Hand-over after the visit to the clinic rental firm.

They rent powered arms to rehabilitation clinics for trial fittings and want their own five-finger myoelectric hand. Each one passes through many users who knock it on tables and door frames. They need 100 right hands a year.

Fit: our hand bolts to their forearm coupling, a 50 mm round face with four M4 screws on a 36 mm circle and a six-pole plug on the axis. The forearm supplies 7.4 V, 37 W at most, and two muscle signals.

Size: at most 225 mm from the wrist face to the longest fingertip, 200 mm across with the thumb spread, and 100 mm across the palm. It may weigh 650 g; heavier hands get handed back.

Use:
- Users have one free hand at best, so fist, fingertip pinch and key grip must all work without help.
- The four fingers close within a second.
- It holds 3 kg in the fist, 1.5 kg on the thumb and 1 kg on any fingertip.
- It survives a 60 N push on the index finger's pad and 40 N sideways on the thumb's tip.
- A flat battery must not drop the cup.
- A fingertip knocked from behind should give, not break.
- Hands see rain and splashes, and are wiped with disinfectant between users. They are never immersed.

Service: a clinic technician should change a damaged finger in 15 minutes with hand tools, without taking the covers off.

Money: they will pay about 6,500 euros, so parts and labour should stay near 2,800. Tooling for the whole hand is capped at 8,000 euros.

We are a small precision machine shop. Two fitters will build these at the bench beside other work.

## Design

**What a 60 N push does to a finger**

The index pad lies 37 mm beyond the middle joint and 73 mm above the knuckle. Any drive that fits in a palm under 100 mm wide has a lever of only a few millimetres there, so this push sizes the finger. The flat-battery rule asks for drives that stay put without current. The power limit is 37 W ÷ 7.4 V = 5 A for everything at once.

**Where the finger motors go**

A 12 × 42 mm gearmotor has the power. Inside a finger segment 45 mm long it would leave 3 mm for two hinges, so the motors go in the palm.

A worm wheel at the knuckle could have a radius of about 5 mm. The push alone then puts 60 × 73 ÷ 5 = 880 N on one or two small teeth. A lead screw spreads the load over several threads, so each finger gets an M4 × 0.7 screw. Its lead angle of 3.6° is below the friction angle of about 7°, so it locks without a brake.

A motor in line below the screw would end 13 mm above the wrist face, in the place of the wrist flange and the thumb's swing drive. Clearing both adds about 36 mm, and 202 mm becomes 238 mm. The motor therefore stands beside the screw, and two 22-tooth gears of module 0.5 join them at 11 mm centres. At a finger pitch of 21.3 mm the palm comes out 87 mm wide.

**The pull from screw to knuckle**

The screw draws a bronze rod down a reamed bore, and a link pulls a 6 mm crank. The stroke is 8.9 mm. At 14,500 rpm ÷ 14 and 0.7 mm a turn the rod moves at 12 mm/s, so a free finger closes in about 0.75 s.

The motor's peak of 0.13 N m gives about 380 N at the screw with a thread friction of 0.11. The crank's effective arm is 4.5 mm with the finger open and 3.7 mm in a fist, so the peak torque is 1.7 and 1.4 N m at the ends.

**A fingertip that follows, and gives**

A second motor per finger has no room, so a coupling link from the knuckle bends the tip by about 91° as the base turns 90°. A rigid link would take nearly nine times the blow (37 ÷ 4.26) when the tip is struck from behind. This one hangs on its anchor pin by a slot with 5 mm of travel, which lets the tip fold by 58° with the finger straight. A spring of about 6 N/mm, compressed 3.8 mm at rest, holds it out with 23 N.

The link adds to the screw's load. The 60 N push puts 60 × 37 ÷ 4.26 = 520 N in it, on a line 3.7 mm behind the base axis. The rod then sees (60 × 73 + 520 × 3.7) ÷ 4.45 = 1,420 N. That settles several pieces:
- Thrust bearing F6-12M, with a static rating of about 2.2 kN.
- Screw in 420 steel: 1,420 N on its 3 mm relief is 200 MPa, against a yield of 600.
- Links in hard-rolled 301 sheet: the drive link's eye sees about 270 MPa.

**A thumb with two powered axes**

Pinch needs the thumb opposite the fingers, and key grip needs it beside the index. A thumb set by hand would be lighter, but the user has no hand free for it. Swing therefore has its own small gearmotor across the heel of the palm, with 80° of travel. Flexion has 84°, and the key grip closes just inside that.

The flexion motor is the fingers' gearmotor, in line with its screw inside the thumb, because the palm is full. A nut pushes two links against an 8.5 mm crank. At the open end 380 N × 5.8 mm gives 2.2 N m.

Swing uses the same screw, with a slide and a short lever. A side push of 40 N at 88 mm from the axis acts on an arm of 5 mm, so the slide must hold 710 N.

**Metal where it pulls, nylon where it shows**

The cost and tooling limits decide the processes. The covers, thumb pieces and four lengths of fingertip make eight shapes. Eight moulds at even 3,000 euros each would cost 24,000, so these are laser-sintered in PA12, smoothed and painted.

The proximal segment is a hollow box with 1.4 mm cheeks, slow to mill from solid. At 400 a year it earns the one die we can afford: investment cast A356, with the crank's seat broached and the pin bores reamed in line.

Chassis, motor plate, knuckles and cranks are milled from 7075, and the bridge and wrist pieces are 6061. Aluminium and nylon keep the mass down. One motor plate carries all finger motors and screws, so its reamed holes set every gear centre. Turned bronze bushes carry the finger hinges and the thumb's flexion. Bearings, dowels, screws, gearmotors and plugs are bought.

**Five amps for six motors**

The board sits under the back cover, limits each motor to 0.8 A, and raises two finger motors at a time, or the thumb's flexion motor, to 2.4 A each for 0.2 s to tighten a grip, with the others off. Either way the motors draw at most 4.8 A. After the pulse the screw holds the grip.

Each gearmotor has six leads and a latching plug. The thumb's leads cross the flexion axis in a slot in the yoke, pass behind the swing pin and hang in a slack loop, held by three silicone sleeves.

**Bench order and clinic repairs**

The fitters build the motor plate with its four drives, screw it under the chassis, and build the fingers on top. The thumb is a unit of its own. Bridge, thumb, flange and board follow, then leads, covers and wrist sleeve.

With a finger closed, a key reaches its two knuckle screws from above, and the motor then runs the finger off its lead screw. A finger motor is a workshop job, because the motor plate must come off.

**Check against the brief**

- Coupling and two muscle signals: met, with four M4 threads on a 36 mm circle in a 50 mm face, and a pole for each signal. The plug's make and pin order are still to be asked of the firm.
- Size: met, at 202 mm long, about 172 mm across the spread thumb and 87 mm across the palm.
- Mass: 520 g estimated; to be weighed.
- Power: 4.9 A × 7.4 V = 36 W, with 0.1 A for the controller. That is only 2% under the limit, so the tolerance of the current limits has to be worked out and their setting lowered to suit.
- Fist and pinch: met within the travels. The key grip leaves 0.6° of the thumb's 84°, or 0.7 mm at its pad, and the tolerances have yet to be added up against that.
- Closing within a second: met for free fingers, about 0.75 s. The thumb's 13.9 mm stroke takes about 1.15 s.
- 1 kg on a fingertip: met for holding, since the screw locks. To lift it, the longest finger needs about 280 N at its screw. Only the short pulses give that; running at 0.8 A gives 380 ÷ 3 = 127 N.
- 3 kg in the fist: met as a carried load, 7.4 N a finger. Smooth objects are to be tested.
- 1.5 kg on the thumb: met for holding in the same way; 15 N × 74 mm = 1.1 N m, against 2.2 in a pulse.
- 60 N on the index: to be tested. Screw, bearing and links have margin, but each knuckle bush sees about 1 kN, or 160 MPa, standing still. The coupling link's two pins aren't settled: 520 N in the middle of their gaps of 7 and 6.6 mm can bend them at up to 490 MPa, so they may need hardened stainless steel.
- 40 N on the thumb's side: to be tested. The slide's bronze trunnion reaches about 240 MPa, which calls for hard-drawn bar.
- Flat battery: met; every screw locks. The price is that a hand switched off in a grip stays shut.
- Letting go without power: missed. A hand that stays shut can trap someone's fingers, so no hand goes to a clinic until the four fingers and the thumb have a release that one free hand can work without power, tested on a tight grip. The model doesn't have this release yet. Turning the screws by hand is slow: to open fully, a finger takes 8.9 ÷ 0.7 = 13 turns and the thumb 13.9 ÷ 0.7 = 20. It has to be worked out whether a few turns free a trapped finger soon enough or the pull must be uncoupled under load, how the release is reached while the hand is shut round something, and how it keeps splashes out.
- Knocks from behind: the tip gives by 58° with the finger straight; life to be tested. Side knocks get no such relief; what the hinges and cheeks can take is still to be calculated.
- Splashes and wiping: to be tested. The board has a roof with a foam seal, but the joints are open, and the dowels and thrust bearings are plain steel that relies on grease. They must become stainless before release.
- Finger change: two screws with the covers on, but it needs power to run the finger off; the time is to be tested. A finger too damaged to close or run can't be changed this way, so the release must free it too.
- Cost: not costed. Before release, parts and labour need quotes against the 2,800 euros, and the die and broach against the 8,000 for tooling. Sintered covers, laser-cut links, one casting die and one gearmotor type for five drives serve it. Pairing the nylon washers of the thumb's swing by gauge costs bench time.

design.py (build123d, millimetres) builds the pieces and their assembly, and ends with product, the parts list, where each made piece names the folder of its shop programs. Its other words: bodies: what moves as one, the first standing still; joins: how the copies of a body hold; joints: a tree, each at 0 in the pose drawn; stops: copies that meet at the end of a range; loops: pins that close a linkage; couples: gears, screws, belts and cables; springs: their two ends; order: each copy with the way it comes from, and how far; show: about six seconds of the product at work; stands: false if it is held, hung or bolted down; mounted: what a wall, door or bench holds; part_of: the larger machine; yearly: how many are made in a year; spec: the ratings, loads, sizes and flows of such a product; drives: what moves each axis; tools: tool points with their payload; harnesses: wires and cables with their ends, holds and runs, cut to length. Part 1 of 3:

FILE: design.py
"""Five-finger myoelectric hand: four screw-driven fingers with coupled tips, and a thumb with screw drives for swing and flexion."""
import functools
import math
from bisect import bisect
from collections import namedtuple
from itertools import accumulate

from build123d import *


X, Y, Z = Vector(1, 0, 0), Vector(0, 1, 0), Vector(0, 0, 1)
SIDES = (-1, 1)

# Fits and standard parts
PITCH = {1.6: 0.35, 2: 0.4, 2.5: 0.45, 3: 0.5, 4: 0.7, 12: 1}  # ISO 261
CLEAR, M3_SEAT_D = {1.6: 1.8, 2: 2.4, 2.5: 2.9, 3: 3.4}, 5.8  # ISO 273
PRESS, TIGHT, RUN, SLIDE, LEAD_IN = 0.02, 0.03, 0.03, 0.05, 0.3  # interference of a ground pin and of a turned bush; play of a pivot and of a slide
HINGE_PIN, LINK_PIN, SWING_PIN, TAIL_PIN = 3, 2.5, 4, 2
SHORT_PIN_L, PIN_CHAMFER = 6.5, 0.15
BASE_PIN_L = 15  # a stock length that fills both cheeks of a segment
BUSH_D, BUSH_L, BUSH_FLANGE_D, BUSH_RECESS_D, BUSH_FLANGE, BUSH_PROUD = 4.5, 2.1, 5.6, 5.8, 0.5, 0.12  # the ends take the side thrust
Thrust = namedtuple("Thrust", "bore d width")
FINGER_THRUST, THUMB_THRUST, THRUST_RING, END_PLAY = Thrust(6, 12, 4.5), Thrust(4, 9, 4), 1.3, 0.1  # thrust ball bearings F6-12M and F4-9M

# Gearmotor and lead screw of all five digits, and the fingers' gears
MOTOR_D, MOTOR_L, GEARHEAD_L, ENCODER_L = 12, 42, 12, 2
MOTOR_PILOT_D, MOTOR_PILOT_L, MOTOR_HOLES, MOTOR_LEADS, LEADS_W = 4, 0.5, 8.5, 6.7, 5.2
SHAFT_D, SHAFT_L, SHAFT_FLAT = 3, 9, 1
PAN_D, PAN_H, PAN_L, PAN_SEAT_D, PAN_GRIP, MOTOR_WEB = 2.8, 0.8, 3, 3, 1.1, 2  # M1.6 pan head screw JCIS 10-70, sunk in the web that carries a motor
SCREW_D, RELIEF_D, RELIEF_L = 4, 3, 1.3  # M4 x 0.7 locks itself
MODULE, TEETH, BACKLASH, GEAR_W, HUB_D, HUB_L, HUB_GAP = 0.5, 22, 0.04, 2.5, 7.5, 3, 0.2

# Wrist
WRIST_D, SLEEVE_L, SLEEVE_BORE, SLEEVE_FLOOR = 50, 22.5, 47, 6
RECESS_D, RECESS_FLOOR, SLEEVE_POCKET_D, FLANGE_POCKET_D, POCKET_FLOOR = 29, 1.5, 7, 10, 1.2
MOUNT_CIRCLE, SLEEVE_CIRCLE, SLEEVE_SEAT = 36, 41, 4
FLANGE_Z, FLANGE_TOP, BOSS_D, BOSS_Z = 20, 25, 16, 2.5
SOCKET_D, SOCKET_L, SOCKET_PINS = 12, 14, 5  # M12 x 1 panel socket
MOUNT_HOLES = [(p.position.X, p.position.Y) for p in PolarLocations(MOUNT_CIRCLE / 2, 4)]
SLEEVE_SCREWS = [(p.position.X, p.position.Y) for p in PolarLocations(SLEEVE_CIRCLE / 2, 4, 45)]
SLEEVE_POCKETS = [(p.position.X, p.position.Y) for p in PolarLocations((SLEEVE_BORE + RECESS_D) / 4, 8, 22.5)]
FLANGE_POCKETS = [(s * 5.8, side * 11.5) for s in SIDES for side in SIDES]

# Fingers: place of the base axis, angles of base and middle joint as drawn, length and width of the tip
Finger = namedtuple("Finger", "name x y base curl length width")
FINGER_PITCH, KNUCKLE_Z, INNER_Y, OUTER_Y = 21.3, 111, -5.5, -7
FINGERS = [Finger("little", -1.5 * FINGER_PITCH, OUTER_Y, 4, 17, 42, 13), Finger("ring", -0.5 * FINGER_PITCH, INNER_Y, 2, 52, 49, 13.5),
           Finger("middle", 0.5 * FINGER_PITCH, INNER_Y, 1, 41, 55.5, 14), Finger("index", 1.5 * FINGER_PITCH, OUTER_Y, 0, 0, 44, 13)]
FINGER_TRAVEL = 90

# Finger linkage, as (y, z) from the base axis with the finger straight
MIDDLE_AXIS = (12, 35.8)
CRANK_R, CRANK_ANGLE = 6, 66
DRIVE_LINK_L, DRIVE_LINK_T, DRIVE_EYE = 18, 3, 2.2
TIP_PIN = (-3.9, 3.5)  # from the middle axis, and above it to keep off dead centre
ANCHOR, SLIP, SLIP_SLOT_W = (4.1, 3.2), 5, 2.6  # the coupling link pulls on this pin, and gives way along its slot when the fingertip is knocked
LINK_T, LINK_EYE, LINK_STEM, SPACER_L, SPACER_BORE = 2.5, 2, 2.8, 1.8, 2.6

# Return spring of a fingertip, as (y, z) from the anchor with z along the coupling link
SPRING_D, SPRING_WIRE, SPRING_COILS, SPRING_L, SPRING_FREE = 5.4, 0.9, 12, 22, 25.8  # 23 N at rest, which is 100 N mm at the middle joint
SPRING_Y, SPRING_Z, SPRING_BORE = 5, -0.8, 5.6
ROCKER_W, ROCKER_SLOT, ROCKER_SLOT_END, ROCKER_FRONT, ROCKER_TOP = 6.8, 2.7, 3, 1.6, 22.5
SPUR_BACK, SPUR_T, PILOT_W, PILOT_L = 7.3, 2.5, 2.4, 3

# Finger pieces
KNUCKLE_W, KNUCKLE_GAP, KNUCKLE_FRONT, KNUCKLE_BACK, KNUCKLE_R = 11, 7, -6.5, 13.8, 5.5
KNUCKLE_FOOT, KNUCKLE_TOE, KNUCKLE_WAY, KNUCKLE_HEEL, KNUCKLE_SCREWS = 2.5, -4.3, 5.8, 16.4, (8.4, 13.8)
SEGMENT_W, SEGMENT_GAP, SEGMENT_BOTTOM, SEGMENT_BACK, SEGMENT_WALL, SEGMENT_R = 14.4, 11.6, -4.3, 19, 1.5, 3
PANEL_Y, PANEL_Z, PANEL_TOP, SLOT_W, SLOT_TOP = 1.2, 15.5, 27, 3.2, 23.4
CHEEK_FRONT, CHEEK_R, EAR_R, EAR_FOOT = -6.8, 6.2, 5.2, 5
BULGE_AT, BULGE_R, BULGE_H, DOME_R, DOME_H = (5.3, 4.5), 8, 1.2, 4.1, 0.9
CRANK_W, CRANK_LIP, CRANK_HUB, CRANK_EYE, EARS_W, CLEVIS_GAP = 11.2, (-3.2, 7.6), 2.7, 2.5, 6.8, 3.2
CRANK_THROAT, LINK_WAY, ROCKER_WAY, ROCKER_WAY_W = 1.8, 2.2, 5.6, 7.2
TONGUE_FRONT, TONGUE_BACK, TONGUE_TOP, RIB_Z, RIB_TOP, RIB, BROACH_STOCK, BOND, PANEL_BEVEL = 2.8, 8, 21.5, 9, 20, 1.4, 0.4, 0.1, 1.2
TONGUE_WAY = (TONGUE_FRONT - RUN, TONGUE_BACK + RUN)
CAST_WAY = (TONGUE_WAY[0] + BROACH_STOCK, TONGUE_WAY[1] - BROACH_STOCK)
CRANK_HEEL, HEEL_RAMP = 4.5, 1  # stands on the knuckle block when the finger is straight
ROOT_W, ROOT_FRONT_W, ROOT_FRONT, ROOT_TOP, POCKET_W, POCKET_TOP, POCKET_BACK = 11, 9.2, -5.9, 7, 6.6, 6, 2.4
ROOT_R, ROOT_BEVEL = 4.6, -2.5  # turns inside the segment's back
TANG_W, TANG_T, TANG_Y, TANG_L = 7, 5, 0.5, 12
TIP_FRONT, TIP_BACK, TIP_W, TIP_T, TIP_LEAN, SKIRT_Z = -5.6, 6.5, 10, 9.6, 2.3, 2.5
ROD_D, ROD_L, ROD_HEAD, ROD_SLOT = 7, 17, 2.8, 2.5
SCREW_Y, SCREW_L, SHOULDER_D, SHOULDER_L = 1.5, 24.6, 9.5, 0.3
SCREW_BUSH_D, SCREW_FLANGE_D, SCREW_FLANGE, COLLAR_D, COLLAR_L, COLLAR_FLATS = 7.5, 8.3, 0.8, 8, 4, 7
MOTOR_Y = SCREW_Y + MODULE * TEETH

# Chassis, motor plate and wrist bridge
CHASSIS_Z, BLOCK_TOP, DECK_UNDER, DECK_Z, DECK_TOP, LUG_Z = 60, 69.5, 99.3, 103, 103.8, 101.5
CHASSIS_HALF, FRAME_FRONT, FRAME_BACK, COLUMN_R, PLATE_R, GROOVE_W = 38.5, -2.7, 11.5, 5, 5.6, 12.3
LINK_SLOT_W, LINK_SLOT_Z, COLLAR_ROOM_D, COLLAR_ROOM_L, PLATE_T = 3.4, 88, 8.6, 5.5, 5
GROOVE_FLOOR, PLATE_Z = MOTOR_Y - GROOVE_W / 2, CHASSIS_Z - PLATE_T
MOTOR_Z, COLLAR_Z = PLATE_Z + MOTOR_WEB, CHASSIS_Z + SCREW_FLANGE + END_PLAY
GEAR_TOP = PLATE_Z - HUB_GAP - HUB_L
THRUST_TOP = GEAR_TOP + SHOULDER_L + FINGER_THRUST.width
FOOT_X, POST_X, LEG_W, POST_W, BOLT_Y, DOWEL_Y = 12, FINGER_PITCH, 7, 8, 4.5, -0.6
ARCH_Z, POST_Z, BAR_TOP, POST_SEAT, BAY_Z, BAY_DEPTH, SHAFT_ROOM = 43.9, 43.9, 48.6, 49, 34, 2.4, (4, 1.2)

# Control board, under the ridge of the back shell
BOARD_Y, BOARD_T, BOARD_Z, BOARD_STEP, BOARD_TOP, BOARD_HALF, BOARD_TAIL, PAD_D = 13.7, 1, 28, 48.5, 78, 24.5, 19, 5
BOARD_LOW, BOARD_HIGH = 31, 66.5
BOARD_HOLES = [(s * x, z) for x, z in ((FOOT_X, BOARD_LOW), (POST_X, BOARD_HIGH)) for s in SIDES]
INNER_SOCKET_X, OUTER_SOCKET_Z, THUMB_SOCKET_Z, WRIST_SOCKET_Z = FINGER_PITCH / 2, 56.3, 41.1, 39
SOCKET_H, PLUG, PLUG_NOSE = 2, (10.3, 1.9, 1.8), (8.8, 1.9, 2)  # Pico-Lock 1.5: the socket, and its plug outside and inside it
MOTOR_PINS = [("M{}A", "red", 1.5), ("M{}B", "black", 1.5), ("GND", "blue", 0.01), ("+3V3", "brown", 0.01), ("ENC{}A", "yellow", 0.001), ("ENC{}B", "green", 0.001)]  # net, colour, amps
WRIST_PINS = [("VBAT", "red", 4), ("GND", "black", 4), ("TX", "green", 0.001), ("RX", "blue", 0.001), ("EMG2", "white", 0.001), ("EMG1", "yellow", 0.001)]

# Shells. A row: height, half width, depth and fullness of the palm side, the same of the back, height and half width of the back's ridge
PALM_ROWS = [(22.2, 28.7, 26.3, 1.8, 27.9, 2, 0.2, 10), (25, 29.9, 27.2, 1.65, 27, 2.1, 0.8, 10), (29, 32.5, 26.9, 1.65, 25, 2.4, 2.3, 10),
             (33, 35.8, 24.6, 1.9, 23, 3.2, 3.8, 10.5), (38, 39.3, 20, 2.5, 21, 4.6, 5, 11), (44, 41.3, 15.9, 4.1, 20, 5.6, 5.2, 11.5),
             (52, 41.8, 13.9, 7, 19.6, 6, 4.6, 12.5), (60, 42.4, 13.1, 9.5, 19.5, 6.3, 3.8, 14), (72, 43.1, 12.9, 10.5, 19.5, 6.5, 2.6, 16.5),
             (85, 43.5, 13.8, 11, 19.5, 6.7, 1.3, 20), (98, 43.5, 15, 12, 19.4, 7, 0.3, 24), (111, 43.2, 14.9, 12, 19, 7, 0, 27)]
SEAM_Y, SEAM_GAP, SHELL_WALL, SHELL_Z, RIDGE_FLANK = -1, 0.2, 1.6, 21, 11
WRIST_EDGE = [(0.7, 0.985), (1.2, 0.96)]  # drop and scale
PALM_RIM = [(0, 104.2), (20, 104.7), (32.5, 105.4), (38, 103.8), (42, 102), (45, 101.6)]  # (x, z), from the middle out
BACK_RIM = [(0, 109.6), (22, 109), (34, 107.4), (40, 104.8), (45, 101)]
WINDOW = [(46, 50.2), (35, 50.3), (29.5, 49.4), (25.5, 46.6), (23.7, 42.3), (24.3, 36), (25.3, 30), (28.6, 27.4), (46, 27.4)]  # lower corner eased for the thumb's swing
WINDOW_BACK = 3
SHELL_BOSS_X, SHELL_BOSS_Y, SHELL_BOSS_D, SHELL_BOSS_H = 6, 20.3, 6.4, 5
PALM_LUG_Y, BACK_LUG_Y, LUG_W, LUG_T, TAB_HEIGHTS = 2.6, 8.8, 5.6, 1.8, (66, 80, 94)
GEAR_ROOM, SEAL_T, SEAL_W, SEAL_L = 0.7, 1.4, 2, 68  # the foam is 2 thick when free

# Thumb hinge
SWING_X, SWING_Y, THUMB_Z, SWING_AS_DRAWN, SWING_TRAVEL = 34.5, -7.2, 42.2, 9.5, 80
THUMB_REACH, THUMB_RISE, THUMB_TRAVEL = 15.5, 17.4, 84
YOKE_W, YOKE_R, EYE_TOP, YOKE_STEP, WASHER_T = 9, 4.6, 2.4, 5.2, 0.8
BRACKET_Z, BRACKET_TOP, HINGE_PLAY, HINGE_ROOM = 30.6, 48.6, 0.1, 4.6
GAP_Z, GAP_TOP = THUMB_Z - YOKE_R - WASHER_T, THUMB_Z + EYE_TOP + WASHER_T + HINGE_PLAY
YOKE_MARK = ((7.2, 3.3), (11.4, 3.3), 1.5, 0.4)  # ends, width and depth of the groove in the yoke's front
LEAD_SLOT, LEAD_SLOT_W, LEAD_SLOT_FLOOR = [(24, 0), (13, 0), (7.5, 2.4), (3.5, 6.6)], 3, -0.6
GRIP_BORE, GRIP_L = 2.2, 4

# Swing drive, from the swing axis: a gearmotor N20, the thumb's lead screw, a slide in the bracket, and a link to the yoke's lever
SWING_Z, SWING_COLLAR, SWING_MOTOR, SWING_GEARS_L, SWING_HOLES = (BRACKET_Z + BRACKET_TOP) / 2, -28, (12, 10, 25), 9, 9
LEVER_R, LEVER_ANGLE, LEVER_EYE, LEVER_H, LEVER_SLOT, LEVER_SLOT_TURN, LEVER_SLOT_FLOOR = 7, 133, 2.4, 6, 1.7, 36, 3
SLIDE_D, SLIDE_L, SLIDE_KEY, SLIDE_NOSE, SLIDE_PIN_Y, SWING_LINK_Z = 6, 12, 4, 2.3, 5.5, SWING_Z + 1.15
SLIDE_RIB_L, SLIDE_RIB_Y, SLIDE_RIB_R = 5, 4, 1  # backs the slide's key against a push on the thumb's side
MOUNT_R, MOUNT_T, MOUNT_SPIGOT, MOUNT_SCREWS, MOUNT_EAR = 6.6, 4, 1.2, 14, 2.1
BRACKET_HEAD_W, BRACKET_FOOT_T, BRACKET_SCREWS, BRACKET_DOWEL = 11, 5.8, (SWING_Z - 6.3, SWING_Z + 6.3), (18.2, 46.2)

# Thumb, as (x, z) from its pivot, x along the thumb
THUMB_R, THUMB_AXIS, THUMB_FLAT, HEEL_X, CREASE_X = 8.2, -13.4, 0.9, -11.2, 57.5
HOUSING = [(HEEL_X, THUMB_AXIS), (HEEL_X, -7.7), (-9.2, -7.7), (-9.2, 4.7, 6), (8.9, 4.7, 1), (14.8, 1, 1), (14.8, THUMB_AXIS)]
THUMB_TIP_ROWS = [(CREASE_X, 8.2, -21.6, -4.3), (61, 8.4, -21.6, -3.3), (65, 8.4, -21.3, -2.5), (69, 8, -20.4, -2.6), (73, 6.9, -18.2, -3.8),
                  (76.5, 5.1, -15.5, -5.8), (79, 3, -13.3, -8.2), (80.3, 1.2, -12, -10)]  # x, half width, bottom, top
THUMB_PAD = [(66, -1.3), (82, -12)]
THUMB_VENT, THUMB_BLEND = (62, -11, 9, 1.2, 12), 0.8  # the vent's place, length, width and slope
THUMB_CRANK_R, THUMB_CRANK_ANGLE, THUMB_LINK_L, THUMB_LINK_T, THUMB_EYE = 8.5, 24, 11.5, 1.5, 2.2
NUT_L, NUT_W, NUT_TOP, NUT_SHOE, TRUNNION_D, TRUNNION_EYE, CRANK_PIN_L = 5.8, 5.8, 5, (3, 0.7), 3, 2.4, 9.2
CRADLE_R, CRADLE_GAP, CRADLE_FLOOR, CRADLE_CORNER, CHEEK_TOP_R, CHEEK_END, THUMB_SEAT, DRIVE_TOP = 6.7, 9.4, 4.6, 3.1, 4, 12.5, 16, 5.2
COLLAR_X, THUMB_COLLAR, COLLAR_WEB, COLLAR_SCREW, THUMB_THREAD_L, THUMB_SCREW_L, TAIL_JOURNAL = 16.2, 4.2, 1.1, 2.7, 20.2, 23.1, 2.5
TAIL_X, TAIL_FRONT, TAIL_TOP, TAIL_BEVEL, TAIL_PIN_AT, TAIL_PIN_L = -9.9, -5.2, -8.5, (2.1, 2.8), (-8.1, -10.4), 14
TROUGH_L, TROUGH_BORE, TROUGH_MOUTH, TROUGH_PLAY = 24, 12.2, 7, 0.1  # the housing reaches along the gearmotor and carries the shell
MOTOR_ROOM_D, MOTOR_ROOM_RISE, TAB_ROOM = 13.4, 0.4, 0.7  # the loaded tip stays clear of the motor and its lead tab
PIVOT_CAP_D, PIVOT_CAP_T, PIVOT_L = 4.5, 1.3, 5.1
SHELL_PLAY, HEEL_TAB, THUMB_SHELL_SCREWS = 0.2, (6, -4.5), (-7.3, 10)
KEY_PAD_AT, KEY_PAD_SIZE, KEY_PAD_T, KEY_PAD_SUNK = (66.2, -0.9, -3.15), (4.6, 4.2), 1.5, 0.5
GUIDE_W, TAIL_THREAD_L = MOTOR_HOLES + PAN_SEAT_D, COLLAR_X - THUMB_SCREW_L - TAIL_X + 0.8
THUMB_MOTOR_X = COLLAR_X + THUMB_COLLAR + THUMB_THRUST.width + MOTOR_WEB
TROUGH_END = THUMB_MOTOR_X + TROUGH_L
SWING_MOTOR_X = SWING_COLLAR + COLLAR_X - THUMB_MOTOR_X
BRACKET_END, BRACKET_HEAD = SWING_MOTOR_X + MOUNT_T, FOOT_X - LEG_W / 2 - SWING_X - 0.2


# Geometry of the linkages
def turned(p, degrees, about=(0, 0)):
    """The point that lies at p from "about" after a turn."""
    c, s = math.cos(math.radians(degrees)), math.sin(math.radians(degrees))
    return about[0] + p[0] * c - p[1] * s, about[1] + p[0] * s + p[1] * c


def heading(a, b):
    return math.degrees(math.atan2(b[1] - a[1], b[0] - a[0]))


CRANK_PIN = turned((0, CRANK_R), CRANK_ANGLE)
LINK_L = math.dist(ANCHOR, turned(TIP_PIN, 0, MIDDLE_AXIS))
THUMB_CRANK_PIN = turned((0, -THUMB_CRANK_R), THUMB_CRANK_ANGLE)
YOKE_CRANK_PIN = turned(THUMB_CRANK_PIN, THUMB_RISE, (THUMB_REACH, 0))
NUT_X = THUMB_CRANK_PIN[0] + math.sqrt(THUMB_LINK_L ** 2 - (THUMB_CRANK_PIN[1] - THUMB_AXIS) ** 2)
NUT_FACE, GUIDE_END = THUMB_SEAT - NUT_X, NUT_X + 0.6
LEVER_PIN, YOKE_LEVER_PIN = (turned((LEVER_R, 0), LEVER_ANGLE + angle) for angle in (0, SWING_AS_DRAWN))
SLIDE_PIN = (LEVER_PIN[0] - math.sqrt(THUMB_LINK_L ** 2 - (SLIDE_PIN_Y - LEVER_PIN[1]) ** 2), SLIDE_PIN_Y)
SLIDE_STEP, KEYWAY_END, SWING_SEAT = SWING_LINK_Z - SWING_Z - LEVER_SLOT / 2, SLIDE_PIN[0] - SLIDE_RIB_L - 0.5, SWING_COLLAR + WASHER_T + END_PLAY - BRACKET_END


class Pose:
    """Where the pieces of one finger lie."""

    def __init__(self, finger):
        def at(p, angle=0):
            return self.knuckle * Pos(0, *p) * Rot(angle, 0, 0)

        self.knuckle = Pos(finger.x, finger.y, KNUCKLE_Z)
        middle, crank = turned(MIDDLE_AXIS, finger.base), turned(CRANK_PIN, finger.base)
        tip_pin = turned(TIP_PIN, finger.base + finger.curl, middle)
        rod = (SCREW_Y, crank[1] - math.sqrt(DRIVE_LINK_L ** 2 - (SCREW_Y - crank[0]) ** 2))
        self.slip = round(LINK_L - math.dist(ANCHOR, tip_pin), 3)
        self.segment, self.tip, self.rocker = at((0, 0), finger.base), at(middle, finger.base + finger.curl), at(ANCHOR, heading(ANCHOR, tip_pin) - 90)
        self.link, self.tip_pin, self.spring = self.rocker * Pos(0, 0, -self.slip), at(tip_pin), self.rocker * Pos(0, SPRING_Y, SPRING_Z)
        self.drive_link, self.rod = at(crank, heading(rod, crank) - 90), at(rod)
        self.screw = Pos(finger.x, finger.y + SCREW_Y, 0) * Rot(0, 0, 90)
        self.motor = Pos(finger.x, finger.y + MOTOR_Y, MOTOR_Z) * Rot(0, 180, 0)
        self.pinion = self.motor * Rot(0, 0, 90 + 180 / TEETH - TEETH // 4 * 360 / TEETH)


POSES = [Pose(finger) for finger in FINGERS]
HINGE = Pos(SWING_X, SWING_Y, 0)
YOKE = HINGE * Pos(0, 0, THUMB_Z) * Rot(0, 0, -SWING_AS_DRAWN)
THUMB = YOKE * Pos(THUMB_REACH, 0, 0) * Rot(0, -THUMB_RISE, 0)
THUMB_SHUT = THUMB * Rot(0, -THUMB_TRAVEL, 0)
KEY_FACET = Plane(KEY_PAD_AT, x_dir=Plane(THUMB_SHUT.inverse()).z_dir, z_dir=-Plane(THUMB_SHUT.inverse()).x_dir)  # lies flat on the index finger in the key grip
LEAD_SLEEVES = {"drive": THUMB * Pos(THUMB_MOTOR_X - GRIP_L / 2, 0, THUMB_AXIS + DRIVE_TOP + LEAD_SLOT_W / 2) * Rot(0, -90, 0),
                "yoke": YOKE * Pos((Vector(LEAD_SLOT[1]) + Vector(LEAD_SLOT[2])) / 2 + Z * (LEAD_SLOT_FLOOR + LEAD_SLOT_W / 2)) * Rot(0, 0, heading(*LEAD_SLOT[1:3])) * Rot(0, 90, 0),
                "bridge": Pos(POST_X + POST_W / 2 - 0.7, FRAME_BACK - 1.5, POST_Z - LEAD_SLOT_W / 2) * Rot(0, 0, 15) * Rot(-90, 0, 0)}


def on_thumb_axis(x):
    """A place on the thumb's screw, with z toward the heel and y toward the pivot."""
    return THUMB * Location(Plane((x, 0, THUMB_AXIS), x_dir=-Y, z_dir=-X))


def on_swing_screw(x):
    """A place on the swing's screw, with z toward the hinge and y up."""
    return HINGE * Location(Plane((x, 0, SWING_Z), x_dir=Y, z_dir=X))


def toward(at, way):
    return Location(Plane(at, z_dir=way))


# Sketches and features that many pieces share
def outline(plane, corners):
    """A polygon; a third number rounds that corner."""
    with BuildSketch() as sketch:
        with BuildLine():
            Polyline(*[c[:2] for c in corners], close=True)
        make_face()
        for c in corners:
            if len(c) == 3:
                fillet(sketch.vertices().sort_by_distance((*c[:2], 0))[0], c[2])
    return plane * sketch.sketch


def mirrored(half):
    return half + [(-c[0], *c[1:]) for c in reversed(half)]


def lever(plane, a, ra, b, rb):
    """Two circles and what lies between their tangents."""
    way, spread = heading(a, b), math.degrees(math.acos((ra - rb) / math.dist(a, b)))
    with BuildSketch() as sketch:
        with BuildLine():
            first = ThreePointArc(*[turned((ra, 0), way + t, a) for t in (spread, 180, -spread)])
            second = ThreePointArc(*[turned((rb, 0), way + t, b) for t in (-spread, 0, spread)])
            Line(first @ 1, second @ 0)
            Line(second @ 1, first @ 0)
        make_face()
    return plane * sketch.sketch


def block(xs, ys, zs, mode=Mode.SUBTRACT):
    with Locations(Vector(sum(xs), sum(ys), sum(zs)) / 2):
        Box(*[abs(b - a) for a, b in (xs, ys, zs)], mode=mode)


def across(width, middle=0):
    return middle - width / 2, middle + width / 2


ALL = across(400)


def boss(at, way, d, length, mode=Mode.ADD):
    with Locations(toward(at, way)):
        Cylinder(d / 2, length, align=(Align.CENTER, Align.CENTER, Align.MIN), mode=mode)


def bore(at, way, d, depth):
    boss(at, way, d, depth, Mode.SUBTRACT)


def through(at, way, d):
    bore(Vector(at) - way * 200, way, d, 400)


def lead_in(at, way, d, size=LEAD_IN):
    with Locations(toward(at, way)):
        Cone(d / 2 + size, d / 2 - size, 2 * size, align=(Align.CENTER, Align.CENTER, Align.MIN), mode=Mode.SUBTRACT)


def cross_bore(middle, way, d, width, size=LEAD_IN):
    """A reamed hole through that width, with a lead-in at each mouth."""
    through(middle, way, d)
    for s in SIDES:
        lead_in(Vector(middle) - way * s * width / 2, way * s, d, size)


def seat(at, way, d, depth):
    bore(at, way, d, depth)
    lead_in(at, way, d)


def tapped(at, way, d, depth):
    bore(at, way, d, depth)
    bore(at, way, d - PITCH[d], depth + 2 * PITCH[d])


def bush_seats(way, width, proud):
    """A reamed hole through the origin, with a recess for a bush's flange on each side."""
    for s in SIDES:
        bore(way * s * width / 2, -way * s, BUSH_RECESS_D, BUSH_FLANGE - proud)
    cross_bore((0, 0, 0), way, BUSH_D, width - 2 * (BUSH_FLANGE - proud))


def motor_holes(at, way, apart, depth):
    """Two holes for a gearmotor's screws, from the face that it stands on; their heads are sunk."""
    for s in SIDES:
        bore(Vector(at) + apart * s / 2, way, CLEAR[1.6], PAN_GRIP)
        bore(Vector(at) + apart * s / 2 + way * PAN_GRIP, way, PAN_SEAT_D, depth)


def slot(plane, a, b, width, depth):
    extrude(lever(plane, a, width / 2, b, width / 2), depth, plane.z_dir, mode=Mode.SUBTRACT)


def dome(at, way, radius, height):
    with BuildPart() as cap:
        Sphere(ball := (radius ** 2 + height ** 2) / (2 * height))
        split(bisect_by=Plane.XY.offset(ball - height))
    add(toward(at, way) * Pos(0, 0, height - ball) * cap.part)


def turn(profile):
    """A body of revolution about z from (diameter, z) corners."""
    revolve(outline(Plane.XZ, [(d / 2, z) for d, z in profile]), Axis.Z)


def evenly(rows, count):
    """Rows at even steps, on curves that pass through the given ones without overshoot."""
    rates = [[(v - u) / (b[0] - a[0]) for u, v in zip(a, b)] for a, b in zip(rows, rows[1:])]
    slopes = [rates[0], *([2 * p * q / (p + q) if p * q > 0 else 0 for p, q in zip(a, b)] for a, b in zip(rates, rates[1:])), rates[-1]]
    out = []
    for i in range(count):
        z = rows[0][0] + (rows[-1][0] - rows[0][0]) * i / (count - 1)
        k = min(bisect([r[0] for r in rows], z), len(rows) - 1) - 1
        h = rows[k + 1][0] - rows[k][0]
        t = (z - rows[k][0]) / h
        out.append([(1 + 2 * t) * (1 - t) ** 2 * a + t * (1 - t) ** 2 * h * p + t * t * (3 - 2 * t) * b + t * t * (t - 1) * h * q
                    for a, b, p, q in zip(rows[k], rows[k + 1], slopes[k], slopes[k + 1])])
    return out


def oval(plane, half, low, high, fullness=2):
    """A closed section, 2 for an ellipse and more for a fuller one."""
    def power(v):
        return math.copysign(abs(v) ** (2 / fullness), v)

    rim = [turned((1, 0), 22.5 * k - 90) for k in range(16)]
    points = [(half * power(c), (low + high) / 2 + (high - low) / 2 * power(s), 0) for c, s in rim]
    return plane * Face(Wire([Edge.make_spline([Vector(p) for p in points], periodic=True, parameters=list(range(17)))]))


# Shells
def shell_points(row, side, count=36):
    z, half, palm, palm_full, back, back_full, ridge, ridge_half = row
    depth, full, ridge = (palm, palm_full, 0) if side < 0 else (back, back_full, ridge)
    fine = []
    for k in range(721):
        x = half * math.cos(math.pi * k / 720)
        t = min(max((ridge_half + RIDGE_FLANK - abs(x)) / RIDGE_FLANK, 0), 1)
        fine.append(Vector(x, SEAM_Y + side * (depth * math.sqrt(max(1 - abs(x / half) ** full, 0)) + ridge * t * t * (3 - 2 * t)), z))
    run = [0, *accumulate((b - a).length for a, b in zip(fine, fine[1:]))]
    spots = [(bisect(run, s := run[-1] * k / count) - 1, s) for k in range(1, count)]
    return [fine[0], *(fine[i] + (fine[i + 1] - fine[i]) * ((s - run[i]) / (run[i + 1] - run[i])) for i, s in spots), fine[-1]]


@functools.cache
def shell_body(side, inset=0):
    """The palm's skin on one side of the seam (-1 palm, 1 back), or what lies so far under it."""
    grid, sections = [shell_points(row, side) for row in evenly(PALM_ROWS, 25)], []
    for _ in range(2):  # faired from the wrist up
        grid[1:-1] = [[(a + 2 * b + c) / 4 for a, b, c in zip(*three)] for three in zip(grid, grid[1:], grid[2:])]
    for i, row in enumerate(grid):
        points = []
        for j, p in enumerate(row):
            along = row[j + 1] - row[j - 1] if 0 < j < len(row) - 1 else Y * (side if j == 0 else -side)
            normal = along.cross(grid[min(i + 1, len(grid) - 1)][j] - grid[max(i - 1, 0)][j]).normalized() * side
            points.append(p - Vector(normal.X, normal.Y, 0) * (inset / (1 - normal.Z ** 2)))
        step = Y * side * (points[1] - points[0]).length
        curve = Edge.make_spline(points, [step, -step], parameters=list(range(len(points))), scale=False)
        sections.append(Face(Wire([curve, Edge.make_line(points[-1], points[0])])))
    with BuildPart() as body:
        loft(sections)
        if not inset:  # the rolled edge at the wrist
            loft([sections[0], *(Pos(0, 0, -drop) * scale(sections[0], f, about=(0, SEAM_Y, PALM_ROWS[0][0]), mode=Mode.PRIVATE).face() for drop, f in WRIST_EDGE)])
    return body.part


def thumb_rest(wall=0):
    """The hollow in the palm's rim that the thumb sinks into in the key grip."""
    with BuildPart() as hollow:
        with Locations(THUMB_SHUT * toward((CREASE_X, 0, THUMB_AXIS + THUMB_FLAT), X)):
            Cone(THUMB_R + wall, THUMB_R + wall + 1.8, 20)
    return hollow.part


def shell(side, rim, lug_y):
    seam = SEAM_Y + side * SEAM_GAP / 2
    with BuildPart() as fixings:  # floor, bosses for the wrist flange and lugs for the chassis
        block(ALL, ALL, (SHELL_Z - 1, SHELL_Z + SHELL_WALL), Mode.ADD)
        for s in SIDES:
            x = s * SHELL_BOSS_X
            extrude(lever(Plane.XY.offset(FLANGE_TOP), (x, side * SHELL_BOSS_Y), SHELL_BOSS_D / 2, (x, side * 30), SHELL_BOSS_D / 2), SHELL_BOSS_H, Z)
            bore((x, side * SHELL_BOSS_Y, FLANGE_TOP), Z, 3, 4)
            extrude(lever(Plane.XY.offset(LUG_Z), (s * POST_X, lug_y), LUG_W / 2, (s * POST_X, side * 30), LUG_W / 2), LUG_T, Z)
        if side < 0:
            add(thumb_rest(SHELL_WALL))
        else:  # a roof over the board, sealed against the chassis
            roof = [(50, 30), (50, BACK_LUG_Y / 2), (CHASSIS_HALF + SEAM_GAP, BACK_LUG_Y / 2), (CHASSIS_HALF + SEAM_GAP, FRAME_BACK + SEAM_GAP, 4.2),
                    (SEAL_L / 2 + SEAM_GAP, FRAME_BACK + SEAM_GAP), (SEAL_L / 2 + SEAM_GAP, FRAME_BACK + SEAL_T)]
            extrude(outline(Plane.XY.offset(DECK_UNDER), mirrored(roof)), LUG_Z + 0.3 - DECK_UNDER, Z)
    with BuildPart() as room:
        if side > 0:  # the wall is thinner over the outer fingers' plugs
            add(shell_body(side, SHELL_WALL - GEAR_ROOM))
            block(across(2 * FINGERS[3].x), ALL, across(PLUG[0] + 5, OUTER_SOCKET_Z), Mode.INTERSECT)
        add(shell_body(side, SHELL_WALL))
        add(fixings.part, mode=Mode.SUBTRACT)
    with BuildPart() as part:
        add(shell_body(side))
        block(ALL, (seam, seam - side * 10), ALL)
        add(room.part, mode=Mode.SUBTRACT)
        bore((0, 0, 0), Z, WRIST_D + 0.5, FLANGE_TOP)
        for s in SIDES:
            if side < 0:  # the palm's lugs reach across the seam
                extrude(lever(Plane.XY.offset(LUG_Z), (s * POST_X, lug_y), LUG_W / 2, (s * POST_X, seam - 2), LUG_W / 2), LUG_T, Z)
            bore((s * POST_X, lug_y, LUG_Z), Z, CLEAR[2], LUG_T)
        with BuildSketch(Plane.XZ):
            with BuildLine():
                edge = Spline([(-x, z) for x, z in rim[:0:-1]] + rim)
                Polyline(edge @ 1, edge @ 1 + Y * 20, edge @ 0 + Y * 20, edge @ 0)
            make_face()
        extrude(amount=40, both=True, mode=Mode.SUBTRACT)
        if side < 0:
            with BuildSketch(Plane.XZ):
                with BuildLine():
                    edge = Spline(WINDOW[1:-1], tangents=(-X, X))
                    Polyline(edge @ 1, WINDOW[-1], WINDOW[0], edge @ 0)
                make_face()
            extrude(amount=40, both=True, mode=Mode.SUBTRACT)
            add(thumb_rest(), mode=Mode.SUBTRACT)
            for f in FINGERS[::3]:  # room for the outer gears and thrust bearings
                bore((f.x, f.y + SCREW_Y, THRUST_TOP + GEAR_ROOM), -Z, FINGER_THRUST.d + 2 * GEAR_ROOM, THRUST_TOP - GEAR_TOP + GEAR_W + 2 * GEAR_ROOM)
        else:
            extrude(outline(Plane.YZ.offset(SWING_X - 6), [(-5, GAP_Z), (WINDOW_BACK, GAP_Z, 2), (WINDOW_BACK, BRACKET_TOP, 2), (-5, BRACKET_TOP)]), 20, X, mode=Mode.SUBTRACT)
            for z in TAB_HEIGHTS:  # tabs that line up the seam
                x = min(evenly(PALM_ROWS, 91), key=lambda row: abs(row[0] - z))[1] - SHELL_WALL
                for s in SIDES:
                    tab = [(x + 0.4, 0.4), (x + 0.3, 3), (x - 1.5, 3), (x - 1.5, -0.5), (x - 1.7, -2), (x - 0.7, -2), (x - 0.3, -0.5), (x - 0.3, 0.4)]
                    extrude(outline(Plane.XY.offset(z), [(s * u, SEAM_Y + v) for u, v in tab]), 3, both=True)
    return part.part


def make_palm_shell():
    return shell(-1, PALM_RIM, PALM_LUG_Y)


def make_back_shell():
    return shell(1, BACK_RIM, BACK_LUG_Y)


# Wrist and frame
def make_wrist_sleeve():
    c, hole = LEAD_IN, BOSS_D + 0.4
    with BuildPart() as part:
        turn([(hole, 0), (WRIST_D - 2 * c, 0), (WRIST_D, c), (WRIST_D, SLEEVE_L), (SLEEVE_BORE + 2 * c, SLEEVE_L), (SLEEVE_BORE, SLEEVE_L - c),
              (SLEEVE_BORE, SLEEVE_FLOOR), (RECESS_D, SLEEVE_FLOOR), (RECESS_D, RECESS_FLOOR), (hole, RECESS_FLOOR)])
        for x, y in MOUNT_HOLES:  # 4 x M4 on a 36 mm circle for the forearm's coupling
            through((x, y, 0), Z, 4)
        for x, y in SLEEVE_SCREWS:
            through((x, y, 0), Z, CLEAR[3])
            bore((x, y, 0), Z, M3_SEAT_D, SLEEVE_SEAT)
        for x, y in SLEEVE_POCKETS:
            bore((x, y, POCKET_FLOOR), Z, SLEEVE_POCKET_D, SLEEVE_FLOOR)
    return part.part


def make_wrist_flange():
    c, spigot = LEAD_IN, SLEEVE_BORE - 0.06
    with BuildPart() as part:
        turn([(0, BOSS_Z), (BOSS_D - 2 * c, BOSS_Z), (BOSS_D, BOSS_Z + c), (BOSS_D, FLANGE_Z), (spigot - 2 * c, FLANGE_Z), (spigot, FLANGE_Z + c),
              (spigot, SLEEVE_L), (WRIST_D, SLEEVE_L), (WRIST_D, FLANGE_TOP - c), (WRIST_D - 2 * c, FLANGE_TOP), (0, FLANGE_TOP)])
        through((0, 0, 0), Z, SOCKET_D - PITCH[SOCKET_D])
        bore((0, 0, BOSS_Z), Z, SOCKET_D, SOCKET_L + 2)
        for x, y in SLEEVE_SCREWS:
            through((x, y, 0), Z, 3)
        for x, y in FLANGE_POCKETS:
            bore((x, y, FLANGE_Z + POCKET_FLOOR), Z, FLANGE_POCKET_D, FLANGE_TOP)
        for s in SIDES:
            through((s * FOOT_X, BOLT_Y, 0), Z, CLEAR[3])
            seat((s * FOOT_X, DOWEL_Y, FLANGE_TOP), -Z, LINK_PIN + RUN, FLANGE_TOP - FLANGE_Z)
            for side in SIDES:
                through((s * SHELL_BOSS_X, side * SHELL_BOSS_Y, 0), Z, CLEAR[2])
    return part.part


def make_wrist_bridge():
    (foot_in, foot_out), (post_in, post_out) = across(LEG_W, FOOT_X), across(POST_W, POST_X)
    with BuildPart() as part:
        half = [(foot_in, ARCH_Z, 3.2), (foot_in, FLANGE_TOP), (foot_out, FLANGE_TOP), (foot_out, POST_Z, 2.1), (post_out, POST_Z), (post_out, PLATE_Z), (post_in, PLATE_Z), (post_in, BAR_TOP, 2.1)]
        extrude(outline(Plane.XZ.offset(-FRAME_FRONT), mirrored(half)), FRAME_BACK - FRAME_FRONT, Y)
        block((-foot_out - 1, foot_in), (FRAME_FRONT, FRAME_FRONT + BAY_DEPTH), (BAY_Z, PLATE_Z))  # room for the swing's gearmotor
        for s in SIDES:
            boss((s * FOOT_X, FRAME_BACK, BOARD_LOW), Y, PAD_D, BOARD_Y - FRAME_BACK)
            tapped((s * FOOT_X, BOARD_Y, BOARD_LOW), -Y, 2, 4.7)
            tapped((s * FOOT_X, BOLT_Y, FLANGE_TOP), Z, 3, 6)
            seat((s * FOOT_X, DOWEL_Y, FLANGE_TOP), Z, LINK_PIN - PRESS, 4)
            through((s * POST_X, BOLT_Y, 0), Z, CLEAR[3])
            bore((s * POST_X, BOLT_Y, POST_SEAT), -Z, M3_SEAT_D, POST_SEAT - POST_Z)
            seat((s * POST_X, DOWEL_Y, PLATE_Z), -Z, LINK_PIN + RUN, 4.5)
        for f in FINGERS[1:3]:
            bore((f.x, f.y + MOTOR_Y, BAR_TOP), -Z, *SHAFT_ROOM)
        for z in BRACKET_SCREWS:
            tapped((FOOT_X, FRAME_FRONT, z), Y, 3, 5)
        seat((BRACKET_DOWEL[0], FRAME_FRONT, BRACKET_DOWEL[1]), Y, LINK_PIN - PRESS, 3.5)
    return part.part


def frame_plan(z, radius):
    """The outline of chassis and motor plate, with a column of that radius round each lead screw."""
    front = OUTER_Y + SCREW_Y - radius
    with BuildSketch() as plan:
        add(outline(Plane.XY, mirrored([(FINGERS[3].x, FRAME_FRONT), (FINGERS[3].x, front), (CHASSIS_HALF, front, 6.4), (CHASSIS_HALF, FRAME_BACK, 4)])))
        with Locations([(f.x, f.y + SCREW_Y) for f in FINGERS]):
            Circle(radius)
        fillet(plan.vertices().filter_by_position(Axis.Y, FRAME_FRONT - 0.01, FRAME_FRONT + 0.01), 4.2)
    return Pos(0, 0, z) * plan.sketch


def make_chassis():
    """Guides the four push rods; its deck reaches back over the motors and carries the fingers."""
    with BuildPart() as part:
        extrude(frame_plan(CHASSIS_Z, COLUMN_R), DECK_TOP - CHASSIS_Z, Z)
        block(ALL, (INNER_Y + GROOVE_FLOOR, 20), (BLOCK_TOP, DECK_UNDER))
        for f in FINGERS:
            axis, (inner, outer) = (f.x, f.y + SCREW_Y), sorted(across(GROOVE_W, f.x), key=abs)
            outer *= 2 if f.y == OUTER_Y else 1
            extrude(outline(Plane.XZ.offset(-f.y - GROOVE_FLOOR), [(inner, 0), (inner, DECK_UNDER, 2.1), (outer, DECK_UNDER), (outer, 0)]), 20, Y, mode=Mode.SUBTRACT)
            bore((*axis, CHASSIS_Z), Z, COLLAR_ROOM_D, COLLAR_ROOM_L)
            block(across(KNUCKLE_W + 0.06, f.x), ALL, (DECK_Z, 120))
            seat((*axis, DECK_Z), -Z, ROD_D, DECK_Z - CHASSIS_Z)
            slot(Plane.XZ.offset(-axis[1]), (f.x, LINK_SLOT_Z + LINK_SLOT_W / 2), (f.x, 120), LINK_SLOT_W, 10)
            for y in KNUCKLE_SCREWS:
                bore((f.x, f.y + y, DECK_UNDER), Z, 2.5, 10)
        for x in (-POST_X, 0, POST_X):
            tapped((x, BOLT_Y, CHASSIS_Z), Z, 3, 6.3)
            block(across(LUG_W + 0.8, x), ALL, (LUG_Z, 120))
        for s in SIDES:
            seat((s * POST_X, DOWEL_Y, CHASSIS_Z), Z, LINK_PIN - PRESS, 4)
            boss((s * POST_X, FRAME_BACK, BOARD_HIGH), Y, PAD_D, BOARD_Y - FRAME_BACK)
            tapped((s * POST_X, BOARD_Y, BOARD_HIGH), -Y, 2, 4.7)
            for y in (PALM_LUG_Y, BACK_LUG_Y):
                bore((s * POST_X, y, DECK_UNDER), Z, 2, 10)
    return part.part


def make_motor_plate():
    """Carries the four gearmotors and lead screws, and so sets the gears' centre distance."""
    with BuildPart() as part:
        extrude(frame_plan(PLATE_Z, PLATE_R), PLATE_T, Z)
        for f in FINGERS:
            screw, motor = (f.x, f.y + SCREW_Y), (f.x, f.y + MOTOR_Y)
            slot(Plane.XY.offset(PLATE_Z), screw, (f.x, -20), GROOVE_W, THRUST_TOP - PLATE_Z)
            slot(Plane.XY.offset(MOTOR_Z), motor, (f.x, 20), GROOVE_W, PLATE_T)
            if f.y == OUTER_Y:
                block((f.x, 2 * f.x), (-20, screw[1] + GROOVE_W / 2), (PLATE_Z, THRUST_TOP))
                block((f.x, 2 * f.x), (f.y + GROOVE_FLOOR, 20), (MOTOR_Z, CHASSIS_Z))
            seat((*screw, CHASSIS_Z), -Z, SCREW_BUSH_D, PLATE_T)
            seat((*motor, MOTOR_Z), -Z, MOTOR_PILOT_D + RUN, MOTOR_WEB)
            motor_holes((*motor, MOTOR_Z), -Z, X * MOTOR_HOLES, MOTOR_WEB)
        for x in (-POST_X, 0, POST_X):
            through((x, BOLT_Y, 0), Z, CLEAR[3])
        for s in SIDES:
            seat((s * POST_X, DOWEL_Y, CHASSIS_Z), -Z, LINK_PIN + RUN, PLATE_T)
    return part.part


BOARD_OUTLINE = mirrored([(BOARD_TAIL, BOARD_Z, 1.5), (BOARD_TAIL, BOARD_STEP, 1), (BOARD_HALF, BOARD_STEP, 1), (BOARD_HALF, BOARD_TOP, 2)])
BOARD = Location(Plane((0, BOARD_Y, 0), x_dir=-X, z_dir=Y))
SOCKET_MOUTHS = [(BOARD_HALF, OUTER_SOCKET_Z, 90), (INNER_SOCKET_X, BOARD_TOP, 180), (-INNER_SOCKET_X, BOARD_TOP, 180), (-BOARD_HALF, OUTER_SOCKET_Z, -90),
                 (-BOARD_TAIL, THUMB_SOCKET_Z, -90), (BOARD_TAIL, THUMB_SOCKET_Z, 90)]  # J1 to J6 on the board's edge, and their turn from facing down
PLUGS = [BOARD * Pos(x, y, BOARD_T + SOCKET_H / 2) * Rot(0, 0, angle) * Rot(90, 0, 0) * Pos(0, 0, -0.5) for x, y, angle in SOCKET_MOUTHS]


def make_control_board():
    with BuildPart() as part:
        extrude(outline(Plane.XY, BOARD_OUTLINE), BOARD_T, Z)
        for x, y in BOARD_HOLES:
            through((x, y, 0), Z, 2.2)
    return part.part


# Finger drive
def gear_teeth(z):
    pitch_r = MODULE * TEETH / 2
    base, root, tip = pitch_r * math.cos(math.radians(20)), pitch_r - 1.25 * MODULE, pitch_r + MODULE

    def involute(r):
        return math.sqrt((r / base) ** 2 - 1) - math.acos(base / r)

    def flank(r, side, tooth):
        half = (math.pi * MODULE / 2 - BACKLASH) / (2 * pitch_r) + involute(pitch_r) - involute(max(r, base))
        return turned((r, 0), side * math.degrees(half) + 360 * tooth / TEETH)

    radii = [base + (tip - base) * k / 3 for k in range(4)]
    with BuildSketch() as teeth:
        with BuildLine():
            for k in range(TEETH):
                for s in SIDES:
                    Line(flank(root, s, k), flank(base, s, k))
                    Spline([flank(r, s, k) for r in radii])
                Line(flank(tip, -1, k), flank(tip, 1, k))
                Line(flank(root, 1, k), flank(root, -1, k + 1))
        make_face()
    return Pos(0, 0, z) * teeth.sketch


def make_spur_gear():
    """A set screw holds it on the flat of the gearmotor's shaft."""
    with BuildPart() as part:
        extrude(gear_teeth(HUB_L), GEAR_W, Z)
        boss((0, 0, 0), Z, HUB_D, HUB_L)
        seat((0, 0, 0), Z, SHAFT_D + RUN, SHAFT_L)
        bore((0, 0, HUB_L / 2), Y, 2, HUB_D)
    return part.part


def screw_thread(length):
    """A lead screw's relief and thread, from its shoulder."""
    return [(RELIEF_D, 0), (RELIEF_D, RELIEF_L), (SCREW_D, RELIEF_L), (SCREW_D, length - 0.5), (SCREW_D - 1, length)]


def make_finger_lead_screw():
    """In one with its gear. A grip pulls the gear up against the thrust bearing; a push on the finger's back presses the collar on the bush's flange."""
    gear, journal, c = GEAR_TOP - COLLAR_Z, FINGER_THRUST.bore, LEAD_IN
    with BuildPart() as part:
        turn([(0, gear), (SHOULDER_D, gear), (SHOULDER_D, gear + SHOULDER_L), (journal, gear + SHOULDER_L), (journal, -c), (journal - 2 * c, 0), *screw_thread(SCREW_L), (0, SCREW_L)])
        extrude(gear_teeth(gear), GEAR_W, -Z)
    return part.part


def make_screw_collar():
    with BuildPart() as part:
        turn([(SCREW_D, 0), (COLLAR_D, 0), (COLLAR_D, COLLAR_L), (SCREW_D, COLLAR_L)])
        for s in SIDES:
            block((s * COLLAR_FLATS / 2, s * COLLAR_D), ALL, (COLLAR_L / 2, COLLAR_L))
    return part.part

def flanged_bush(shaft, d, length, flange_d, flange):
    """Reamed through again once it is pressed in."""
    with BuildPart() as part:
        turn([(shaft + RUN, 0), (flange_d, 0), (flange_d, flange), (d + TIGHT, flange), (d + TIGHT, length - 0.2), (d - 0.2, length), (shaft + RUN, length)])
    return part.part


SCREW_BUSH = (FINGER_THRUST.bore, SCREW_BUSH_D, CHASSIS_Z + SCREW_FLANGE - THRUST_TOP - 0.2, SCREW_FLANGE_D, SCREW_FLANGE)
HINGE_BUSH = (HINGE_PIN, BUSH_D, BUSH_L, BUSH_FLANGE_D, BUSH_FLANGE)


def make_screw_bush():
    return flanged_bush(*SCREW_BUSH)


def make_push_rod():
    d, c = ROD_D - SLIDE, LEAD_IN
    with BuildPart() as part:
        turn([(0, -ROD_L), (d - 2 * c, -ROD_L), (d, c - ROD_L), (d, ROD_HEAD - c), (d - 2 * c, ROD_HEAD), (0, ROD_HEAD)])
        bore((0, 0, -ROD_L), Z, SCREW_D, ROD_L - ROD_SLOT + 0.6)
        block(across(CLEVIS_GAP), ALL, (-ROD_SLOT, 10))
        cross_bore((0, 0, 0), X, LINK_PIN - PRESS, d)
    return part.part


def make_drive_link():
    with BuildPart() as part:
        extrude(lever(Plane.YZ, (0, 0), DRIVE_EYE, (0, -DRIVE_LINK_L), DRIVE_EYE), DRIVE_LINK_T / 2, both=True)
        for end in ((0, 0), (0, -DRIVE_LINK_L)):
            through((0, *end), X, LINK_PIN + RUN)
    return part.part


# Fingers
def make_knuckle_block():
    """With the finger closed a key reaches both its screws from above; the motor then runs the finger off its lead screw."""
    foot = DECK_Z - KNUCKLE_Z
    with BuildPart() as part:
        extrude(outline(Plane.YZ, [(KNUCKLE_TOE, foot), (KNUCKLE_HEEL, foot), (KNUCKLE_HEEL, foot + KNUCKLE_FOOT), (KNUCKLE_BACK, foot + KNUCKLE_FOOT, 2.1),
                                   (KNUCKLE_BACK, KNUCKLE_R, 4), (KNUCKLE_FRONT, KNUCKLE_R, KNUCKLE_R), (KNUCKLE_FRONT, -4.8, 2)]), KNUCKLE_W / 2, both=True)
        block(across(KNUCKLE_GAP), ALL, (foot + KNUCKLE_FOOT, 10))
        block(across(KNUCKLE_GAP), (-10, KNUCKLE_WAY), ALL)
        bush_seats(X, KNUCKLE_W, BUSH_PROUD)
        cross_bore((0, *ANCHOR), X, LINK_PIN + RUN, KNUCKLE_W)
        for y in KNUCKLE_SCREWS:
            through((0, y, 0), Z, CLEAR[2.5])
    return part.part


def make_finger_crank():
    """The sloped panel, with two ears for base pin and drive link, two tongues that sit in the segment, and two heels as the open stop."""
    front, top = TONGUE_FRONT, PANEL_Z - 0.2
    with BuildPart() as part:
        extrude(outline(Plane.YZ, [CRANK_LIP, (HEEL_RAMP, CRANK_LIP[1]), (CRANK_HEEL, KNUCKLE_R), (TONGUE_BACK, KNUCKLE_R), (TONGUE_BACK, TONGUE_TOP, 0.8), (front, TONGUE_TOP, 0.8),
                                   (front, top, 1.55), (PANEL_Y - 0.2, top)]), CRANK_W / 2, both=True)
        extrude(lever(Plane.YZ, (0, 0), CRANK_HUB, CRANK_PIN, CRANK_EYE), EARS_W / 2, both=True)
        nose = turned((CRANK_EYE, 0), heading(CRANK_PIN, CRANK_LIP) + math.degrees(math.acos(CRANK_EYE / math.dist(CRANK_PIN, CRANK_LIP))), CRANK_PIN)
        extrude(outline(Plane.YZ, [CRANK_LIP, nose, CRANK_PIN, (0, 0), (CRANK_THROAT, 0), (CRANK_THROAT, KNUCKLE_R, 1.6), (CRANK_HEEL, KNUCKLE_R), (CRANK_HEEL, CRANK_LIP[1])]), EARS_W / 2, both=True)
        fillet(part.edges().filter_by(Axis.X).sort_by_distance((0, CRANK_THROAT, CRANK_THROAT))[0], 1.6)
        block(across(CLEVIS_GAP), ALL, (-10, CRANK_LIP[1]))
        block(across(CLEVIS_GAP), (LINK_WAY, 20), ALL)
        block(across(ROCKER_WAY_W), (ROCKER_WAY, 20), ALL)
        cross_bore((0, 0, 0), X, HINGE_PIN + RUN, EARS_W)
        cross_bore((0, *CRANK_PIN), X, LINK_PIN + RUN, EARS_W)
    return part.part


def segment_casting():
    ear_top, ear_back, back_top = MIDDLE_AXIS[1] + EAR_R, MIDDLE_AXIS[0] + 4.9, MIDDLE_AXIS[1] + 0.5
    with BuildPart() as part:
        extrude(outline(Plane.YZ, [(SEGMENT_BACK + 2, SEGMENT_BOTTOM), (SEGMENT_BACK + 2, back_top), (ear_back, back_top), (ear_back, ear_top, 4.5), (EAR_FOOT + 1.9, ear_top, EAR_R),
                                   (EAR_FOOT, PANEL_TOP), (PANEL_Y, PANEL_TOP), (PANEL_Y, PANEL_Z), (PANEL_Y - 0.7, PANEL_Z), (CHEEK_FRONT, 3.8, CHEEK_R), (CHEEK_FRONT, SEGMENT_BOTTOM, CHEEK_R)]),
                SEGMENT_W / 2, both=True)
        chamfer(part.faces().filter_by(Axis.X).edges(), 0.4)
        half = SEGMENT_W / 2
        extrude(outline(Plane.XY, mirrored([(half, -20), (half, SEGMENT_BACK, SEGMENT_R)])), 50, both=True, mode=Mode.INTERSECT)
        for s in SIDES:
            extrude(outline(Plane.XY.offset(PANEL_Z), [(s * (half - 1.1), PANEL_Y), (s * half, PANEL_Y), (s * half, PANEL_Y + 1.1)]), PANEL_TOP - PANEL_Z, Z, mode=Mode.SUBTRACT)
            dome((s * half, *BULGE_AT), X * s, BULGE_R, BULGE_H)
            dome((s * (half - 0.2), *MIDDLE_AXIS), X * s, DOME_R + 0.4, DOME_H + 0.2)
        gap = SEGMENT_GAP / 2
        extrude(outline(Plane.XY, mirrored([(gap, CAST_WAY[0]), (gap, SEGMENT_BACK - SEGMENT_WALL, SEGMENT_R - SEGMENT_WALL)])), 50, both=True, mode=Mode.SUBTRACT)
        edge = PANEL_Y + SEGMENT_WALL - PANEL_BEVEL
        extrude(outline(Plane.YZ, [(-10, -10), (edge + 2, -10), (edge + 2, PANEL_Z + 2), (edge, PANEL_Z), (-10, PANEL_Z)]), gap, both=True, mode=Mode.SUBTRACT)
        block(across(SEGMENT_GAP), ALL, (back_top, 50))
        extrude(outline(Plane.XZ, mirrored([(SLOT_W / 2, 0), (SLOT_W / 2, SLOT_TOP, 0.5)])), 5, Y, mode=Mode.SUBTRACT)  # round corners
        extrude(outline(Plane.XZ.offset(-10), mirrored([(gap, -10), (gap, -2.8), (4, 0.5, 1.5)])), 20, Y, mode=Mode.SUBTRACT)
        for s in SIDES:  # ribs behind the crank's tongues
            block((s * (gap - RIB), s * gap), (CAST_WAY[1], TONGUE_BACK + RIB), (RIB_Z, RIB_TOP), Mode.ADD)
    return part.part


SEGMENT_BORES, SEGMENT_LEAD_IN = {(0, 0): SEGMENT_W + 1.7, MIDDLE_AXIS: SEGMENT_W + 2 * DOME_H + 1}, 3 * LEAD_IN  # place, and width over the lead-ins


def make_proximal_segment():
    with BuildPart() as part:
        add(segment_casting())
        block(across(SEGMENT_GAP), TONGUE_WAY, (RIB_Z, PANEL_TOP))  # keys the crank by its tongues
        for at, width in SEGMENT_BORES.items():
            cross_bore((0, *at), X, HINGE_PIN - PRESS, width, SEGMENT_LEAD_IN)
    return part.part


def make_anchor_rocker():
    """The barrel of the return spring. It rocks on the anchor pin with the coupling link, whose spur runs in its slot."""
    back = SPRING_Y + ROCKER_W / 2
    with BuildPart() as part:
        extrude(outline(Plane.YZ, [(0, -LINK_EYE), (back, -LINK_EYE, 1), (back, ROCKER_TOP), (ROCKER_FRONT, ROCKER_TOP), (ROCKER_FRONT, LINK_EYE, 1.3), (0, LINK_EYE)]), ROCKER_W / 2, both=True)
        boss((-ROCKER_W / 2, 0, 0), X, 2 * LINK_EYE, ROCKER_W)
        bore((0, SPRING_Y, SPRING_Z), Z, SPRING_BORE, SPRING_FREE)
        block(across(ROCKER_SLOT), (-10, ROCKER_SLOT_END), ALL)
        cross_bore((0, 0, 0), X, LINK_PIN + RUN, ROCKER_W)
    return part.part


def make_coupling_link():
    spur, (near, far) = SPRING_Z + SPRING_L, across(PILOT_W, SPRING_Y)
    with BuildPart() as part:
        with BuildSketch(Plane.YZ) as side:
            Rectangle(LINK_STEM, LINK_L, align=(Align.CENTER, Align.MIN))
            with Locations((0, SLIP / 2)):
                SlotCenterToCenter(SLIP, 2 * LINK_EYE, rotation=90)
            with Locations((0, LINK_L)):
                Circle(LINK_EYE)
            fillet([v for v in side.vertices() if abs(abs(v.X) - LINK_STEM / 2) < 0.01], 2.2)
        extrude(amount=LINK_T / 2, both=True)
        extrude(outline(Plane.YZ, [(0, spur), (near, spur), (near, spur - PILOT_L, 1), (far, spur - PILOT_L, 1), (far, spur), (SPUR_BACK, spur), (SPUR_BACK, spur + SPUR_T, 1), (0, spur + SPUR_T)]),
                LINK_T / 2, both=True)
        ease = (SLIP_SLOT_W - LINK_PIN) / 2
        slot(Plane.YZ.offset(-LINK_T), (0, ease), (0, SLIP - ease), SLIP_SLOT_W, 2 * LINK_T)
        through((0, 0, LINK_L), X, LINK_PIN + RUN)
    return part.part


def return_spring(pose):
    return ring(SPRING_D - 2 * SPRING_WIRE, SPRING_D, SPRING_L - pose.slip)


def make_little_return_spring():
    return return_spring(POSES[0])


def make_ring_return_spring():
    return return_spring(POSES[1])


def make_middle_return_spring():
    return return_spring(POSES[2])


def make_index_return_spring():
    return return_spring(POSES[3])


def tang(play=0):
    """The side view of the tang that a fingertip is bonded onto."""
    half = TANG_T / 2 + play
    return outline(Plane((0, TANG_Y, ROOT_TOP), x_dir=Y, z_dir=X), mirrored([(half + 1.4, -0.5), (half + 1.4, 0), (half, 0, 1.3), (half, TANG_L + 3 * play, 1)]))


def make_fingertip_root():
    with BuildPart() as part:
        extrude(outline(Plane.YZ, [(ROOT_FRONT, ROOT_TOP), (ROOT_FRONT, -ROOT_R, ROOT_R), (ROOT_R, -ROOT_R, ROOT_R), (ROOT_R, ROOT_TOP)]), ROOT_W / 2, both=True)
        extrude(outline(Plane.XY, mirrored([(ROOT_FRONT_W / 2, ROOT_FRONT), (ROOT_W / 2, ROOT_BEVEL), (ROOT_W / 2, 10)])), 20, both=True, mode=Mode.INTERSECT)
        extrude(outline(Plane.XZ.offset(-POCKET_BACK), mirrored([(POCKET_W / 2, -10), (POCKET_W / 2, POCKET_TOP, 1.3)])), 10, -Y, mode=Mode.SUBTRACT)  # round corners
        extrude(tang(), TANG_W / 2, both=True)
        bush_seats(X, ROOT_W, BUSH_PROUD)
        through((0, *TIP_PIN), X, LINK_PIN + RUN)
    return part.part
